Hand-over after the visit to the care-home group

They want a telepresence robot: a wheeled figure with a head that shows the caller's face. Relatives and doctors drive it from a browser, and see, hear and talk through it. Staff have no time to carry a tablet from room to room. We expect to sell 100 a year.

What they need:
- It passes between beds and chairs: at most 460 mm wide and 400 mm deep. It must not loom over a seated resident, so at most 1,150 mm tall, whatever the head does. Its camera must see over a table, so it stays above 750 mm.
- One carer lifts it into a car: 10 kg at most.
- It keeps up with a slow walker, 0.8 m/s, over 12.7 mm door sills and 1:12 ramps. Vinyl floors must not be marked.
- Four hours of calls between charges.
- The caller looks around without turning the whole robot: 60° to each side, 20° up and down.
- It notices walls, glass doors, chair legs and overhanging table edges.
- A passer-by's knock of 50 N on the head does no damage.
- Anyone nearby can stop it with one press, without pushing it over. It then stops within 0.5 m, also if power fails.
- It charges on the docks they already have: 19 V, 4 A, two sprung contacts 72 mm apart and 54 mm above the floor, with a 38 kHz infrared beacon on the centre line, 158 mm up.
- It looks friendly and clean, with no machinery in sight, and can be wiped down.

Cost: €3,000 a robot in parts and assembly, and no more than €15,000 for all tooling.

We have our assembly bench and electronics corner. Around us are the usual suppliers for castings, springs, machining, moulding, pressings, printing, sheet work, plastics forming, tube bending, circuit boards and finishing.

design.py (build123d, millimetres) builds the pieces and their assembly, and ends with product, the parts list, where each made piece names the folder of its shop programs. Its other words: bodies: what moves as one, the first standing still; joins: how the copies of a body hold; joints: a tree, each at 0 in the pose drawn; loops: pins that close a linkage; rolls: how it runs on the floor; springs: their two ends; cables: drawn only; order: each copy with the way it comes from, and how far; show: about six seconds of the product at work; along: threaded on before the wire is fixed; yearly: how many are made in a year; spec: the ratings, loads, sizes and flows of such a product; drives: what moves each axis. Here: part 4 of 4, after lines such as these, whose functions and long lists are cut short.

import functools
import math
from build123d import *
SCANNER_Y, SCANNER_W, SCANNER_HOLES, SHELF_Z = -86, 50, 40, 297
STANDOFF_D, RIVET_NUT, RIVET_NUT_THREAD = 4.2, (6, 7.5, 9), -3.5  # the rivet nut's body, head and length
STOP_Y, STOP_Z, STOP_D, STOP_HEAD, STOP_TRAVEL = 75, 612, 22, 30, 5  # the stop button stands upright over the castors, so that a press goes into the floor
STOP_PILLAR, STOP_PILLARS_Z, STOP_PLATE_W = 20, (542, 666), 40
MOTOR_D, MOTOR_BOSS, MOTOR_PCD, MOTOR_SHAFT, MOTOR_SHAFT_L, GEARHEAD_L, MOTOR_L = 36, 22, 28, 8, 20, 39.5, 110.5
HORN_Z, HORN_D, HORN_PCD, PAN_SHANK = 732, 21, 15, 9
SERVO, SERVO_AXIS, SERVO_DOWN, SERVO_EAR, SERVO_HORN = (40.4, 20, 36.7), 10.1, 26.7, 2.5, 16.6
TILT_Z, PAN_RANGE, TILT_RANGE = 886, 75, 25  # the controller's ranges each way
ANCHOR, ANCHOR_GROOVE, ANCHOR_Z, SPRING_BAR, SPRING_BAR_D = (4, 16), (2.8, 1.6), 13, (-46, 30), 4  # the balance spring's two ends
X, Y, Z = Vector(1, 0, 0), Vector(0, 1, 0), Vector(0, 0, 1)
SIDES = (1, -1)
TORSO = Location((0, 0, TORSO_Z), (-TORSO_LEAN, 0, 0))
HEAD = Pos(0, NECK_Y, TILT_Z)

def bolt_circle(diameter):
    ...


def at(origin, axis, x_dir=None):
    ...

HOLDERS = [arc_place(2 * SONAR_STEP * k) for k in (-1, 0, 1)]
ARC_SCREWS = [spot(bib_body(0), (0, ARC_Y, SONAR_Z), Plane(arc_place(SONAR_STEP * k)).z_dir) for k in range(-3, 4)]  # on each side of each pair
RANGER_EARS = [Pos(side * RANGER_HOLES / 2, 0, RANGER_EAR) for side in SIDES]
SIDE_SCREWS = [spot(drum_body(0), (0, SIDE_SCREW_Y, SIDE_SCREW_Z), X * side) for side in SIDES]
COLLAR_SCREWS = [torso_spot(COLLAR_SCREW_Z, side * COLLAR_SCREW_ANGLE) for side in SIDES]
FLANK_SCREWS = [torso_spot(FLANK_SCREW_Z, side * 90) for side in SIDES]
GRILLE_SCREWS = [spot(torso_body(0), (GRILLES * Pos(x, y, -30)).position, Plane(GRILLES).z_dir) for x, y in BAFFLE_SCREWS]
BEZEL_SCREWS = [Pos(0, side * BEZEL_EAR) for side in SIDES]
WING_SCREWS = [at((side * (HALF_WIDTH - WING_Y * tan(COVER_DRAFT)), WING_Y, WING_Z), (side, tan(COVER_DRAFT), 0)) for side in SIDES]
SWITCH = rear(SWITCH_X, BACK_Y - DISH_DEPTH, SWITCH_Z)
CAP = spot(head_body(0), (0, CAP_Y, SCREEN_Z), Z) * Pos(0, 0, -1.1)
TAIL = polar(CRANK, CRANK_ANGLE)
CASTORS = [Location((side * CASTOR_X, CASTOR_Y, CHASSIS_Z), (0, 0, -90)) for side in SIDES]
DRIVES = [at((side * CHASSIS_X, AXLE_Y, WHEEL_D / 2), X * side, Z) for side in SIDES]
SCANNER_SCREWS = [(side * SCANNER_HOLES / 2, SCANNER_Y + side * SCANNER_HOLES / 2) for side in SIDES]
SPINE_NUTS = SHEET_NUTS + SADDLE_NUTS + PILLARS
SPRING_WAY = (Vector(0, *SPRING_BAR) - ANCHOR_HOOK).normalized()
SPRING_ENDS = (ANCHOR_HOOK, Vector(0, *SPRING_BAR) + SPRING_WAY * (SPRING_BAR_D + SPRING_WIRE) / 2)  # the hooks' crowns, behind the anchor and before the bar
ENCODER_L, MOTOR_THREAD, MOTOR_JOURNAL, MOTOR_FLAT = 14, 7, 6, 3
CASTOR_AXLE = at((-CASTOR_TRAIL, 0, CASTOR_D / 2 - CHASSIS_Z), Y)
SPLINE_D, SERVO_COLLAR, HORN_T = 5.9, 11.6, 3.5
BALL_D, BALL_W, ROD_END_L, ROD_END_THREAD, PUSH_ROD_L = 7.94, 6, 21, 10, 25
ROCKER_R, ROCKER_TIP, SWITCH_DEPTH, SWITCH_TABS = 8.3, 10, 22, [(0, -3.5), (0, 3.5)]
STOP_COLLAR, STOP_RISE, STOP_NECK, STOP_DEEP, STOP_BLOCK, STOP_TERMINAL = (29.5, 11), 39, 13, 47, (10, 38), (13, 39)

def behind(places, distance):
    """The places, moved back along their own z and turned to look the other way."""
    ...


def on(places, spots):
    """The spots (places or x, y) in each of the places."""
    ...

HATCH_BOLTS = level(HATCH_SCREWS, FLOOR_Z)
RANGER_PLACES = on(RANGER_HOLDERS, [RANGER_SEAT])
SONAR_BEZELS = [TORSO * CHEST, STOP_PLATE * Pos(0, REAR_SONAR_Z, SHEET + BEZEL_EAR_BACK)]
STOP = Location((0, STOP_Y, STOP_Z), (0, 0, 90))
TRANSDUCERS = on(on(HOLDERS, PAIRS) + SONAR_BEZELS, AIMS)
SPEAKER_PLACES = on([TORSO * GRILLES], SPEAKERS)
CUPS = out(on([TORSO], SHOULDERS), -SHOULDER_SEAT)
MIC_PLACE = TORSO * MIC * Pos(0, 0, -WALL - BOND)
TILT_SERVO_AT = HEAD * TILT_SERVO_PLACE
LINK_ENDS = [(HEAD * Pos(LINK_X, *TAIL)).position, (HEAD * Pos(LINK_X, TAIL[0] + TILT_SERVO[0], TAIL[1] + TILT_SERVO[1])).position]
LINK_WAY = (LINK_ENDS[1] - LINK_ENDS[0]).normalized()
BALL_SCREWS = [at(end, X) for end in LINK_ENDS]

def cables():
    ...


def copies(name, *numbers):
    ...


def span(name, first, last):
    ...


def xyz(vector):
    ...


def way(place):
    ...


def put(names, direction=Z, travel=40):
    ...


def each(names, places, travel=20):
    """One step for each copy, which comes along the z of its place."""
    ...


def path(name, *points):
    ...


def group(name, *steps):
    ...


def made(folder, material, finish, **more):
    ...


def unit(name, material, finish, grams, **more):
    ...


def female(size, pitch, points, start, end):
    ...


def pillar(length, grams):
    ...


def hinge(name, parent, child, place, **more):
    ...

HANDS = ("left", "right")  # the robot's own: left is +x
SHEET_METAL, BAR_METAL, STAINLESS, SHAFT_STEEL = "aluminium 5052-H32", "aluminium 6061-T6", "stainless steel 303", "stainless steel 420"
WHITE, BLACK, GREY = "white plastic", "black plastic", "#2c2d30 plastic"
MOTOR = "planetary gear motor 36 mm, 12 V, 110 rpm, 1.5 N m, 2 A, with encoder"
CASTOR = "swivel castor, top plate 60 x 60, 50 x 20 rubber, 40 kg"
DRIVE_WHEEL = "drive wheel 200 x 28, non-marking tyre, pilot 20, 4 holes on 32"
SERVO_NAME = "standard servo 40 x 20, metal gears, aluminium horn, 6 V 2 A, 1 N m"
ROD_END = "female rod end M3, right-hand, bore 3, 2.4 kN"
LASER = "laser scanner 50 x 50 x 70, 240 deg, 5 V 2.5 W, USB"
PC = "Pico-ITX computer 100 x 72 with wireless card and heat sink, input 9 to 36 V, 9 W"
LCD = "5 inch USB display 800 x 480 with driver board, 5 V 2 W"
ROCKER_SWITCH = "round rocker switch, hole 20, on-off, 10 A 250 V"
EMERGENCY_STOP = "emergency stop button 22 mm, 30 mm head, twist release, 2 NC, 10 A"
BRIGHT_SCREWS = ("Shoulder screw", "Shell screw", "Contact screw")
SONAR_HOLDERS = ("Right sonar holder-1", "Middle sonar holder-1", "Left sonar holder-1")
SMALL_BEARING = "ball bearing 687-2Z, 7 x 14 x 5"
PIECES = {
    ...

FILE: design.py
    "Ranger holder": made("ranger_holder", "PA12", BLACK),
    "Speaker baffle": made("speaker_baffle", "PA12", GREY),
    "Shoulder cup": made("shoulder_cup", "acetal (POM)", BLACK),
    "Charge contact": made("charge_contact", "brass C260", "nickel"),
    "Head shell": made("head_shell", "PA12", "white paint"),
    "Head underside": made("head_underside", "PA12", BLACK),
    "Screen bezel": made("screen_bezel", "PA12", GREY),
    "Camera ring": made("camera_ring", BAR_METAL, "polished aluminium"),
    "Head cap": made("head_cap", "acrylic", "#55575b plastic"),
    "Head frame": made("head_frame", "PA12", BLACK),
    "Neck housing": made("neck_housing", "PA12", BLACK),
    "Neck post": made("neck_post", BAR_METAL, "#26272a anodised"),
    "Tilt knuckle": made("tilt_knuckle", BAR_METAL, "#26272a anodised"),
    "Pan shaft": made("pan_shaft", SHAFT_STEEL, "stainless steel"),
    "Pan hub": made("pan_hub", BAR_METAL, "aluminium"),
    "Coupling disc": made("coupling_disc", "acetal (POM)", BLACK),
    "Balance spring": made("balance_spring", "spring steel", "spring steel"),
    "Chassis": made("chassis", SHEET_METAL, "aluminium"),
    "Bulkhead": made("bulkhead", SHEET_METAL, "aluminium"),
    "Left gusset": made("left_gusset", SHEET_METAL, "aluminium"),
    "Right gusset": made("right_gusset", SHEET_METAL, "aluminium"),
    "Battery bridge": made("battery_bridge", SHEET_METAL, "aluminium"),
    "Scanner shelf": made("scanner_shelf", SHEET_METAL, "aluminium"),
    "Board plate": made("board_plate", SHEET_METAL, "aluminium"),
    "Battery hatch": made("battery_hatch", SHEET_METAL, "aluminium"),
    "Stop plate": made("stop_plate", SHEET_METAL, "aluminium"),
    "Stop housing": made("stop_housing", "PA12", BLACK),
    "Battery pad": made("battery_pad", "foam", "black foam"),
    "Spine": made("spine", "aluminium 6063-T6", "aluminium"),
    "Skid": made("skid", "acetal (POM)", BLACK),
    "Tail skid": made("tail_skid", "acetal (POM)", BLACK),
    "Motor flange": made("motor_flange", BAR_METAL, "aluminium"),
    "Bearing housing": made("bearing_housing", BAR_METAL, "aluminium"),
    "Axle": made("axle", STAINLESS, "stainless steel"),
    "Inner spacer": made("inner_spacer", BAR_METAL, "aluminium"),
    "Outer spacer": made("outer_spacer", BAR_METAL, "aluminium"),
    "Hub": made("hub", BAR_METAL, "aluminium"),
    "End washer": made("end_washer", BAR_METAL, "aluminium"),
    "Power board": made("power_board", "FR4", "green"),
    "Drive board": made("drive_board", "FR4", "green"),
    "Interface board": made("interface_board", "FR4", "green"),
    "Gear motor": unit(MOTOR, "steel and zinc", "steel", 390, threads=female(3, 0.5, bolt_circle(MOTOR_PCD), 0, -MOTOR_THREAD)),
    "Motor encoder": unit(MOTOR, "PA6", BLACK, 12),
    "Motor shaft": unit(MOTOR, "steel C45", "steel", 11),
    "Wheel": unit(DRIVE_WHEEL, "PP", BLACK, 110),
    "Tyre": unit(DRIVE_WHEEL, "rubber", "dark grey rubber", 150),
    "Castor plate": unit(CASTOR, "zinc steel", "zinc steel", 86),
    "Castor fork": unit(CASTOR, "zinc steel", "zinc steel", 93),
    "Castor wheel": unit(CASTOR, "rubber", "grey", 33),
    "Pan servo": unit(SERVO_NAME, "pa6, glass-filled", BLACK, 54),
    "Pan horn": unit(SERVO_NAME, "aluminium", "aluminium", 4, threads=female(3, 0.5, bolt_circle(HORN_PCD), SERVO_HORN, SERVO_HORN - HORN_T)),

    "Tilt servo": unit(SERVO_NAME, "pa6, glass-filled", BLACK, 54),
    "Tilt horn": unit(SERVO_NAME, "aluminium", "aluminium", 4, threads=female(3, 0.5, [TAIL], SERVO_HORN, SERVO_HORN - HORN_T)),
    "Rod end": unit(ROD_END, "zinc steel", "zinc steel", 4.5, threads=female(3, 0.5, [(0, 0)], -ROD_END_L, ROD_END_THREAD - ROD_END_L)),
    "Rod end ball": unit(ROD_END, "bearing steel", "chrome", 1.5),
    "Pan bearing outer": unit(SMALL_BEARING, "bearing steel", "steel", 2),
    "Pan bearing inner": unit(SMALL_BEARING, "bearing steel", "steel", 1),
    "Tilt bush": unit("polymer flange bearing 5 x 7 x 5, flange 11 x 1", "acetal (POM)", "grey plastic", 0.2),
    "Stop pin": unit("hardened dowel pin ISO 8734 3 x 12", "bearing steel", "steel", 0.7),
    "Spring anchor": unit("grooved spring post M4 x 16, hexagon socket", "stainless steel 303", "stainless steel", 1.4,
                          threads=[{"male": True, "d": ANCHOR[0], "pitch": 0.7, "from": [0, 0, 0], "to": [0, 0, 8]}]),
    "Grommet": unit("rubber grommet for a 16 mm hole, 16 x 12, 2 mm panel", "rubber", "black rubber", 1.4, flexible=True),
    "Rivet nut": unit("countersunk rivet nut M4, body 6, head 7.5", "zinc steel", "zinc steel", 1.1, threads=female(4, 0.7, [(0, 0)], RIVET_NUT_THREAD, -RIVET_NUT[2])),
    "Circlip": unit("bore circlip DIN 472 26 x 1.2, groove 27.2 x 1.3", "spring steel", "blackened spring steel", 1.6, flexible=True),
    "Key": unit("parallel key DIN6885 A 3 x 3 x 10, steel C45", "steel C45", "steel", 0.7),
    "Waist pillar": pillar(20, 7.2),
    "Stop pillar": pillar(STOP_PILLAR, 7.2),
    "Back pillar": pillar(30, 10.8),
    "Battery": unit("lithium-ion battery pack 14.8 V 10 Ah with protection board and thermistor", "lithium cells in PVC", "blue plastic", 850),
    "Scanner base": unit(LASER, "PC", "#1c1d22 plastic", 120, threads=female(3, 0.5, [(x, y - SCANNER_Y) for x, y in SCANNER_SCREWS], 0, 6)),
    "Scanner collar": unit(LASER, "PC", "#9a6a22 plastic", 20),
    "Scanner window": unit(LASER, "PC", BLACK, 20),
    "Ranger": unit("infrared distance sensor 10 to 80 cm, 5 V 30 mA", "ABS", BLACK, 4),
    "Beacon receiver": unit("infrared receiver module 38 kHz, 5 V 1 mA", "epoxy", BLACK, 1),
    "Transducer": unit("ultrasonic transducer 16 x 12, 40 kHz", "aluminium", "#9a9b9d paint", 2),
    "Speaker": unit("full-range loudspeaker 52 x 52 x 32, 4 ohm, 5 W, with gasket", "zinc steel", "grey zinc steel", 105),
    "Microphone": unit("electret microphone 9.7 in a boot, 2 V 0.5 mA", "aluminium", BLACK, 1.5),
    "Computer": unit(PC, "FR4", "green", 90),
    "Computer heat sink": unit(PC, "aluminium", "#26272a anodised", 75),
    "Screen": unit(LCD, "glass", "#dfe2ea glass", 70),
    "Screen driver": unit(LCD, "FR4", "green", 25),
    "Camera": unit("USB board camera with M12 lens, 170 deg, 5 V 1 W", "FR4 and glass", BLACK, 10),
    "Close-focus camera": unit("autofocus camera module 5 MP, 8.5 x 8.5, 5 V 0.5 W", "PC", BLACK, 0.5),
    "Camera bridge": unit("USB bridge board for a MIPI camera module, 30 x 9, 5 V 0.3 W", "FR4", "green", 1.5),
    "USB hub": unit("USB 2.0 hub board, 3 ports, 36 x 26, 5 V 0.2 W", "FR4", "green", 5),
    "Antenna": unit("self-adhesive film antenna 2.4 GHz", "polyimide", BLACK, 0.5),
    "Switch": unit(ROCKER_SWITCH, "pa6", BLACK, 4.1),
    "Power rocker": unit(ROCKER_SWITCH, "pc", BLACK, 1.6),
    "Stop body": unit(EMERGENCY_STOP, "pa6", "yellow plastic", 14, threads=[{"male": True, "d": STOP_D, "pitch": 1.5, "from": [0, 0, -STOP_NECK], "to": [0, 0, -0.5]}]),
    "Stop button": unit(EMERGENCY_STOP, "pc", "red plastic", 9),
    "Stop nut": unit(EMERGENCY_STOP, "pa6", BLACK, 4, threads=female(STOP_D, 1.5, [(0, 0)], 0, 6)),
    "Stop contacts": unit(EMERGENCY_STOP, "pa6", BLACK, 28),
    **{name: {"bought": size, **({"finish": "zinc steel"} if name in BRIGHT_SCREWS else {})} for size, names in {
        "BEARING 6000": ["Wheel bearing outer", "Wheel bearing inner"], "CLINCH M5": ["Castor nut"], "CLINCH M4": ["Chassis nut", "Bulkhead nut", "Shelf nut"], "INSERT M4x6": ["Insert"],
        "STANDOFF M3x8": ["Bridge standoff"], "STANDOFF M3x10": ["Standoff"], "ISO2338 5x24": ["Tilt pin"], "ROD M3x25": ["Push rod"],
        "ISO7380 M5x8": ["Castor screw"], "ISO7380 M5x16": ["Tail skid screw"], "ISO7380 M4x10": ["Wheel screw", "Shoulder screw", "Hatch screw"],
        "ISO7380 M4x8": ["Foot screw", "Shell screw", "Back screw", "Stop plate screw"], "ISO7380 M4x12": ["Spine screw", "End screw"], "ISO7380 M4x16": ["Saddle screw", "Skid screw"],
        "ISO7380 M3x6": ["Board screw", "Scanner screw"], "ISO7380 M3x10": ["Ball screw", "Contact screw"],
        "ISO4762 M3x4": ["Horn screw"], "ISO4762 M3x8": ["Motor screw"], "ISO4762 M3x10": ["Post screw"], "ISO4762 M4x8": ["Shelf screw"],
        "ISO4762 M4x20": ["Drive bolt"], "ISO4026 M5x6": ["Axle set screw"], "ISO4026 M4x5": ["Knuckle set screw"], "ISO4026 M4x6": ["Pan hub screw"],
        "ISO10511 M3": ["Contact nut"], "ISO4035 M3": ["Jam nut"], "ISO7089 M3": ["Ball washer", "Contact washer"],
        "TAPPING 2.2x9.5": ["Trim screw", "Lug screw"], "TAPPING 2.2x6.5": ["Camera screw", "USB hub screw", "Sonar screw"],
        "TAPPING 2.9x9.5": ["Servo screw", "Head screw", "Speaker screw", "Ranger screw", "Flank screw", "Stop housing screw"],
    }.items() for name in names},
}


def wheel_body(k):
    return [f"{name}-{k}" for name in ("Motor shaft", "Axle", "Axle set screw", "Inner spacer", "Key", "Hub", "End washer", "End screw", "Wheel", "Tyre")] + copies("Wheel bearing inner", 2 * k - 1, 2 * k) + span("Wheel screw", 4 * k - 3, 4 * k)


BODIES = {
    "frame": [],
    **{f"{hand} wheel": wheel_body(k) for k, hand in enumerate(HANDS, 1)},
    **{f"{hand} castor": [f"Castor fork-{k}"] for k, hand in enumerate(HANDS, 1)},
    **{f"{hand} castor wheel": [f"Castor wheel-{k}"] for k, hand in enumerate(HANDS, 1)},
    "neck": ["Pan horn-1", *span("Horn screw", 1, 2), "Coupling disc-1", "Pan hub-1", "Pan hub screw-1", "Pan shaft-1", *span("Pan bearing inner", 1, 2),
             "Tilt knuckle-1", "Knuckle set screw-1", "Spring anchor-1", "Balance spring-1", "Tilt pin-1", "Rod end ball-1", "Ball washer-1", "Ball screw-1"],
    "head": ["Head frame-1", *span("Tilt bush", 1, 2), "Tilt servo-1", *span("Servo screw", 5, 8), "Screen bezel-1", "Screen-1", "Screen driver-1", "Camera-1", *span("Camera screw", 1, 2),
             "Close-focus camera-1", "Camera bridge-1", "USB hub-1", *span("USB hub screw", 1, 3), "Camera ring-1", "Head underside-1", "Head shell-1", "Head cap-1", *span("Head screw", 1, 8),
             *span("Lug screw", 1, 2)],
    "crank": ["Tilt horn-1", "Rod end ball-2", "Ball washer-2", "Ball screw-2"],
    "link": ["Push rod-1", *span("Rod end", 1, 2), *span("Jam nut", 1, 2)],
    "power rocker": ["Power rocker-1"],
    "stop button": ["Stop button-1"],
}

# Set screws, and the screws of motors, wheels, horns and ball ends, go in with thread locker, which is not listed as a join
JOINS = [[name, host, kind] for kind, pairs in {
    # The inserts are melted into the nylon, not pressed cold
    "press": [(span("Castor nut", 1, 8) + span("Chassis nut", 1, 26) + span("Standoff", 9, 12), "Chassis-1"), (span("Bulkhead nut", 1, 6), "Bulkhead-1"), (span("Shelf nut", 1, 2), "Scanner shelf-1"),
              (span("Bridge standoff", 1, 4), "Battery bridge-1"), (span("Standoff", 1, 8), "Board plate-1"), (span("Insert", 7, 8), "Neck housing-1"), (copies("Insert", 4, 6), "Torso hoop-1"),
              (["Insert-1"], "Shell boss-1"), (["Insert-2"], "Shell boss-2"), (["Insert-3"], "Floor block-1"), (["Insert-5"], "Floor block-2"),
              *[(copies("Wheel bearing inner", 2 * k - 1, 2 * k), f"Axle-{k}") for k in (1, 2)], (span("Tilt bush", 1, 2), "Head frame-1")],
    "crimp": [(span("Rivet nut", 1, len(SPINE_NUTS)), "Spine-1")],
    # Retaining compound for the pan bearings and the stop pin, adhesive film for pad, antennas, screen, driver, bridge and heat sink, gap-filling acrylic adhesive for the rest
    "glue": [(span("Pan bearing outer", 1, 2) + ["Stop pin-1"], "Neck post-1"), (["Battery pad-1"], "Battery bridge-1"), (["Beacon receiver-2"], "Base back-1"),
             (span("Shell boss", 1, 2) + span("Ranger holder", 1, 2) + ["Beacon receiver-1"], "Base shell-1"), (["Torso floor-1", "Torso hoop-1", "Microphone-1"], "Torso shell-1"),
             (span("Floor block", 1, 2), "Torso floor-1"), *[(span("Transducer", 4 * k - 3, 4 * k), holder) for k, holder in enumerate(SONAR_HOLDERS, 1)],
             (span("Transducer", 13, 14), "Sonar bezel-1"), (span("Transducer", 15, 16), "Sonar bezel-2"), (span("Antenna", 1, 2), "Neck housing-1"),
             (["Screen-1", "Close-focus camera-1", "Camera ring-1"], "Screen bezel-1"), (["Screen driver-1"], "Screen-1"), (["Camera bridge-1"], "Screen driver-1"),
             (["Computer heat sink-1"], "Computer-1"), (["Head cap-1"], "Head shell-1")],
    "snap": [(["Switch-1"], "Base back-1")],
}.items() for names, host in pairs for name in names]

JOINTS = [
    *[hinge(f"{hand} wheel", "frame", f"{hand} wheel", at(drive.position, X)) for hand, drive in zip(HANDS, DRIVES)],
    *[hinge(f"{hand} swivel", "frame", f"{hand} castor", castor) for hand, castor in zip(HANDS, CASTORS)],
    *[hinge(f"{hand} castor wheel", f"{hand} castor", f"{hand} castor wheel", castor * CASTOR_AXLE) for hand, castor in zip(HANDS, CASTORS)],
    hinge("pan", "frame", "neck", HEAD, range=[-PAN_RANGE, PAN_RANGE]),
    hinge("tilt", "neck", "head", at(HEAD.position, X), range=[-TILT_RANGE, TILT_RANGE]),
    hinge("tilt crank", "head", "crank", TILT_SERVO_AT),
    hinge("push rod", "crank", "link", BALL_SCREWS[1]),
    hinge("power switch", "frame", "power rocker", at(SWITCH.position, X), range=[0, 2 * ROCKER_TIP], holds_by=["Power rocker-1", "Switch-1"]),
    {"name": "stop", "type": "slide", "on": "frame", "moves": "stop button", "at": xyz((STOP * Pos(0, 0, STOP_RISE)).position), "axis": xyz(-Z), "range": [0, STOP_TRAVEL],
     "holds_by": ["Stop button-1", "Stop body-1"]},
]


def drive_steps(k):
    """Builds one wheel drive and bolts it to the chassis."""
    outward, hand, four = X * SIDES[k - 1], HANDS[k - 1], lambda name: span(name, 4 * k - 3, 4 * k)
    bearing = lambda n: [f"Wheel bearing outer-{n}", f"Wheel bearing inner-{n}"]
    return [
        group(f"{hand} motor", [f"Gear motor-{k}", f"Motor encoder-{k}", f"Motor shaft-{k}"], put(f"Motor flange-{k}", outward), put(four("Motor screw"), outward)),
        group(f"{hand} drive", [f"Bearing housing-{k}"], put(bearing(2 * k), -outward, 50), put(f"Outer spacer-{k}", -outward), put(f"Inner spacer-{k}", -outward), put(bearing(2 * k - 1), -outward),
              put(f"Circlip-{k}", -outward), put(f"Axle-{k}", -outward, 70), put(f"@{hand} motor", -outward), put(f"Axle set screw-{k}")),
        put(f"@{hand} drive", outward, 130), put(four("Drive bolt"), outward, 60), put(f"Key-{k}"), put(f"Hub-{k}", outward), put(f"End washer-{k}", outward), put(f"End screw-{k}", outward),
        put(f"Skid-{k}", outward), put(span("Skid screw", 2 * k - 1, 2 * k), outward), put([f"Wheel-{k}", f"Tyre-{k}"], outward), put(four("Wheel screw"), outward),
        put([f"Castor plate-{k}", f"Castor fork-{k}", f"Castor wheel-{k}"], -Z), put(four("Castor screw"), -Z, 80)]


def sonar_group(name, holder, first, last):
    return group(name, [holder], *each(span("Transducer", first, last), TRANSDUCERS[first - 1:last]))


def pan_bearing(k, direction):
    return put([f"Pan bearing outer-{k}", f"Pan bearing inner-{k}"], direction)


ORDER = [
    {"put": ["Chassis-1"]}, put(span("Castor nut", 1, 8) + span("Chassis nut", 25, 26)), put(span("Chassis nut", 1, 10) + span("Standoff", 9, 12), -Z),
    put(span("Chassis nut", 11, 14) + span("Chassis nut", 21, 22), -X), put(span("Chassis nut", 15, 18) + span("Chassis nut", 23, 24), X), put(span("Chassis nut", 19, 20), -Y), put("Grommet-1"),
    *drive_steps(1), *drive_steps(2), put("Tail skid-1", -Z), put("Tail skid screw-1"),
    group("mast", ["Spine-1"], *each(span("Rivet nut", 1, len(SPINE_NUTS)), SPINE_NUTS),
          put("Left gusset-1", X), put("Right gusset-1", -X), put(span("Spine screw", 6, 7), X), put(span("Spine screw", 8, 9), -X)),
    put("@mast"), put(copies("Foot screw", 1, 2, 6, 7), Z, 15),
    group("bulkhead", ["Bulkhead-1"], *each(span("Bulkhead nut", 1, 6), behind(SIDE_SCREWS + WING_SCREWS, 0) + HATCH_BOLTS[2:], 10)),
    path("@bulkhead", (0, -1, 0), (0, -1, 150)), put(copies("Foot screw", 3, 8), Z, 15), put(span("Spine screw", 1, 2), -Y),
    group("bridge", ["Battery bridge-1"], put(span("Bridge standoff", 1, 4), -Z, 60), put("Battery pad-1", -Z, 60)),
    put("@bridge", Z, 130), put(copies("Foot screw", 4, 5, 9, 10), Z, 60), put("Drive board-1", Z, 100), put(span("Board screw", 1, 4)),
    put("Power board-1", Z, 130), put(span("Board screw", 13, 16)),
    group("cards", ["Board plate-1"], put(span("Standoff", 1, 8), Y), put(span("Grommet", 2, 3), -Y),
          put("Interface board-1", -Y), put(["Computer-1", "Computer heat sink-1"], -Y), put(span("Board screw", 5, 12), -Y)),
    put("@cards", -Y), put(span("Spine screw", 3, 5), -Y),
    group("neck housing", ["Neck housing-1"], *each(span("Insert", 7, 8), CUPS), put(span("Antenna", 1, 2), -Y, 15), put(["Pan servo-1", "Pan horn-1"], Z, 60), put(span("Servo screw", 1, 4), Z, 60),
          put(span("Horn screw", 1, 2)), put("Coupling disc-1")),
    put("@neck housing", Z, 110), put(span("Saddle screw", 1, 2), -Y),
    group("post", ["Neck post-1"], put("Stop pin-1", -Z), pan_bearing(1, -Z), put("Pan shaft-1", Z, 120), pan_bearing(2, Z), put("Pan hub-1", -Z), put("Pan hub screw-1", Y)),
    put("@post", Z, 70), put(span("Post screw", 1, 4), -Y, 50),
    group("link", ["Push rod-1"], put("Jam nut-1", -LINK_WAY), put("Jam nut-2", LINK_WAY), put(["Rod end-1", "Rod end ball-1"], -LINK_WAY), put(["Rod end-2", "Rod end ball-2"], LINK_WAY)),
    group("face", ["Screen bezel-1"], put("Camera ring-1", -Y), put("Close-focus camera-1", Y), put("Camera-1", Y), put(span("Camera screw", 1, 2), Y), put(["Screen-1", "Screen driver-1"], Y),
          put("Camera bridge-1", Y)),
    group("head top", ["Head shell-1"], put("Head cap-1", way(CAP))),
    group("head", ["Head frame-1"], *[path(f"Tilt bush-{k}", (-5 * side, 0, 0), (-5 * side, 0, -30)) for k, side in enumerate(SIDES, 1)], put("Tilt knuckle-1", -Z), put("Tilt pin-1", X),
          put("Spring anchor-1", Z, 60), put("Balance spring-1", SPRING_WAY.cross(X), 60), put("USB hub-1", X), put(span("USB hub screw", 1, 3), X),
          put(["Tilt servo-1", "Tilt horn-1"]), put(span("Servo screw", 5, 8), -X, 50),
          put(span("Ball washer", 1, 2), X), put("@link", Y), put(span("Ball screw", 1, 2), X), put("@face", -Y), put(span("Head screw", 1, 2) + span("Lug screw", 1, 2), Y),
          put("Head underside-1", -Z, 90), put(span("Head screw", 3, 6), -Z), path("@head top", (0, -65, 8), (0, -65, 150)), put(span("Head screw", 7, 8), -Z, 90)),
    put("@head"), put("Knuckle set screw-1", -Y, 100),
    *[sonar_group(f"sonars {k}", holder, 4 * k - 3, 4 * k) for k, holder in enumerate(SONAR_HOLDERS, 1)],
    *[group(f"boss {k}", [f"Shell boss-{k}"], put(f"Insert-{k}", -Z)) for k in (1, 2)],
    put("@boss 1"), put("@boss 2"), put(span("Shell screw", 1, 2), -Z, 80),
    group("base front", ["Base shell-1"], *each([f"@sonars {k}" for k in (1, 2, 3)], behind(HOLDERS, 0), 25), *each(span("Trim screw", 1, 7), ARC_SCREWS),
          put(span("Ranger holder", 1, 2), -Z), *each(span("Ranger", 1, 2), behind(RANGER_PLACES, 0), 25),
          *each(span("Ranger screw", 1, 4), behind(on(RANGER_PLACES, RANGER_EARS), 0)), put("Beacon receiver-1", Y)),
    put("@base front", -Y, 300), *each(span("Shell screw", 3, 4), SIDE_SCREWS),
    group("scanner", ["Scanner shelf-1"], put(span("Shelf nut", 1, 2), -Y), put(["Scanner base-1", "Scanner collar-1", "Scanner window-1"]), put(span("Scanner screw", 1, 2), -Z)),
    path("@scanner", (0, 0, -72), (46, 0, 0), (0, 260, 0)), put(span("Shelf screw", 1, 2), Y, 50),
    sonar_group("rear sonar", "Sonar bezel-2", 15, 16),
    group("stop housing", ["Stop housing-1"], put(["Stop body-1", "Stop button-1"], Z, 60), path("Stop nut-1", (0, 0, -12), (0, -60, 0)), path("Stop contacts-1", (0, 0, -6), (0, -60, 0))),
    group("stop", ["Stop plate-1"], put("@rear sonar", Y), put(span("Sonar screw", 1, 2), -Y), put("@stop housing", Y), put(span("Stop housing screw", 1, 4), -Y)),
    put(["Waist pillar-1", *span("Stop pillar", 1, 2), *span("Back pillar", 1, 2)], Y), put("@stop", Y, 70), put(span("Stop plate screw", 1, 2), Y),
    group("hoop", ["Torso hoop-1"], put(copies("Insert", 4, 6), Y)),
    *[group(f"block {k}", [f"Floor block-{k}"], put(f"Insert-{2 * k + 1}", Y)) for k in (1, 2)],
    put("@hoop", -Y, 100), put("@block 1", -Y), put("@block 2", -Y), put(span("Shell screw", 5, 8), Y),
    sonar_group("chest sonar", "Sonar bezel-1", 13, 14),
    group("speakers", ["Speaker baffle-1"], put(span("Speaker", 1, 2), -Plane(SPEAKER_PLACES[0]).z_dir), put(span("Speaker screw", 1, 8), -Plane(SPEAKER_PLACES[0]).z_dir)),
    group("torso front", ["Torso shell-1"], put("Torso floor-1", Y, 140), *each(["@speakers", "@chest sonar", "Microphone-1"], behind([SPEAKER_PLACES[0], SONAR_BEZELS[0], MIC_PLACE], 0), 30),
          *each(span("Trim screw", 8, 13), on([TORSO], GRILLE_SCREWS) + on(SONAR_BEZELS[:1], BEZEL_SCREWS))),
    put("@torso front", -Y, 200), *each(span("Shoulder cup", 1, 2), CUPS), *each(span("Shoulder screw", 1, 2), CUPS),
    *each(span("Trim screw", 14, 15) + span("Flank screw", 1, 2), on([TORSO], COLLAR_SCREWS + FLANK_SCREWS)),
    group("base back", ["Base back-1"], put(["Switch-1", "Power rocker-1"], Y), put("Beacon receiver-2", -Y),
          put(span("Charge contact", 1, 2), Y), put(span("Contact screw", 1, 4), Y), put(span("Contact washer", 1, 4), -Y), put(span("Contact nut", 1, 4), -Y)),
    put("@base back", Y, 120), put(span("Back screw", 1, 3), Y), *each(span("Back screw", 4, 5), WING_SCREWS),
    put("Torso back-1", Y, 100), put(span("Back screw", 6, 7), Y),
    put("Battery-1", -Z, 60), put("Battery hatch-1", -Z), put(span("Hatch screw", 1, 4), -Z),
]

product = {
    "name": "Telepresence robot",
    "yearly": 100,
    "pieces": PIECES,
    "bodies": BODIES,
    "joins": JOINS,
    "joints": JOINTS,
    "loops": [{"between": ["link", "neck"], "at": xyz(LINK_ENDS[0]), "axis": [1, 0, 0]}],
    "springs": [{"copy": "Balance spring-1", "from": ["neck", xyz(HEAD.position + SPRING_ENDS[0])], "to": ["head", xyz(HEAD.position + SPRING_ENDS[1])]}],
    # The controller ramps the wheels at 1.5 m/s2, which keeps the castors down; a stop at full torque lands on the skids.
    # The wheels' peak is the gear motor's torque at the bridges' current limit; a servo is rated at a third of its stall torque.
    "drives": [*[{"joint": f"{hand} wheel", "by": [f"Gear motor-{k}", f"Motor shaft-{k}"], "rated": 1.5, "peak": 2.1, "speed": 573} for k, hand in enumerate(HANDS, 1)],
               {"joint": "pan", "by": ["Pan servo-1", "Pan horn-1"], "rated": 0.33, "peak": 1, "speed": 90},
               {"joint": "tilt", "by": ["Tilt servo-1", "Tilt horn-1"], "rated": 0.33, "peak": 1, "speed": 60}],
    "rolls": {"along": [0, -1, 0], "wheels": [*[[f"{hand} wheel", f"Tyre-{k}"] for k, hand in enumerate(HANDS, 1)], *[[f"{hand} castor wheel", f"Castor wheel-{k}"] for k, hand in enumerate(HANDS, 1)]]},
    "cables": cables(),
    "order": ORDER,
    "show": [{"move": {"roll": 450}, "seconds": 1.8}, {"move": {"pan": 55, "tilt": -20}, "seconds": 1.2}, {"move": {"pan": -50, "tilt": 0}, "seconds": 1.4},
             {"move": {"pan": 0, "tilt": 18}, "seconds": 0.9}, {"move": {"roll": 0, "tilt": 0}, "seconds": 1.5}],
    # It carries no payload; the load is a passer-by's knock on the head.
    "spec": {"size": [410, 350, 1000], "grams": 8600, "volts": 14.8, "watts": 30, "run_hours": 4, "loads": [{"on": "Head shell-1", "newtons": 50, "way": [0, 1, 0]}]},
}
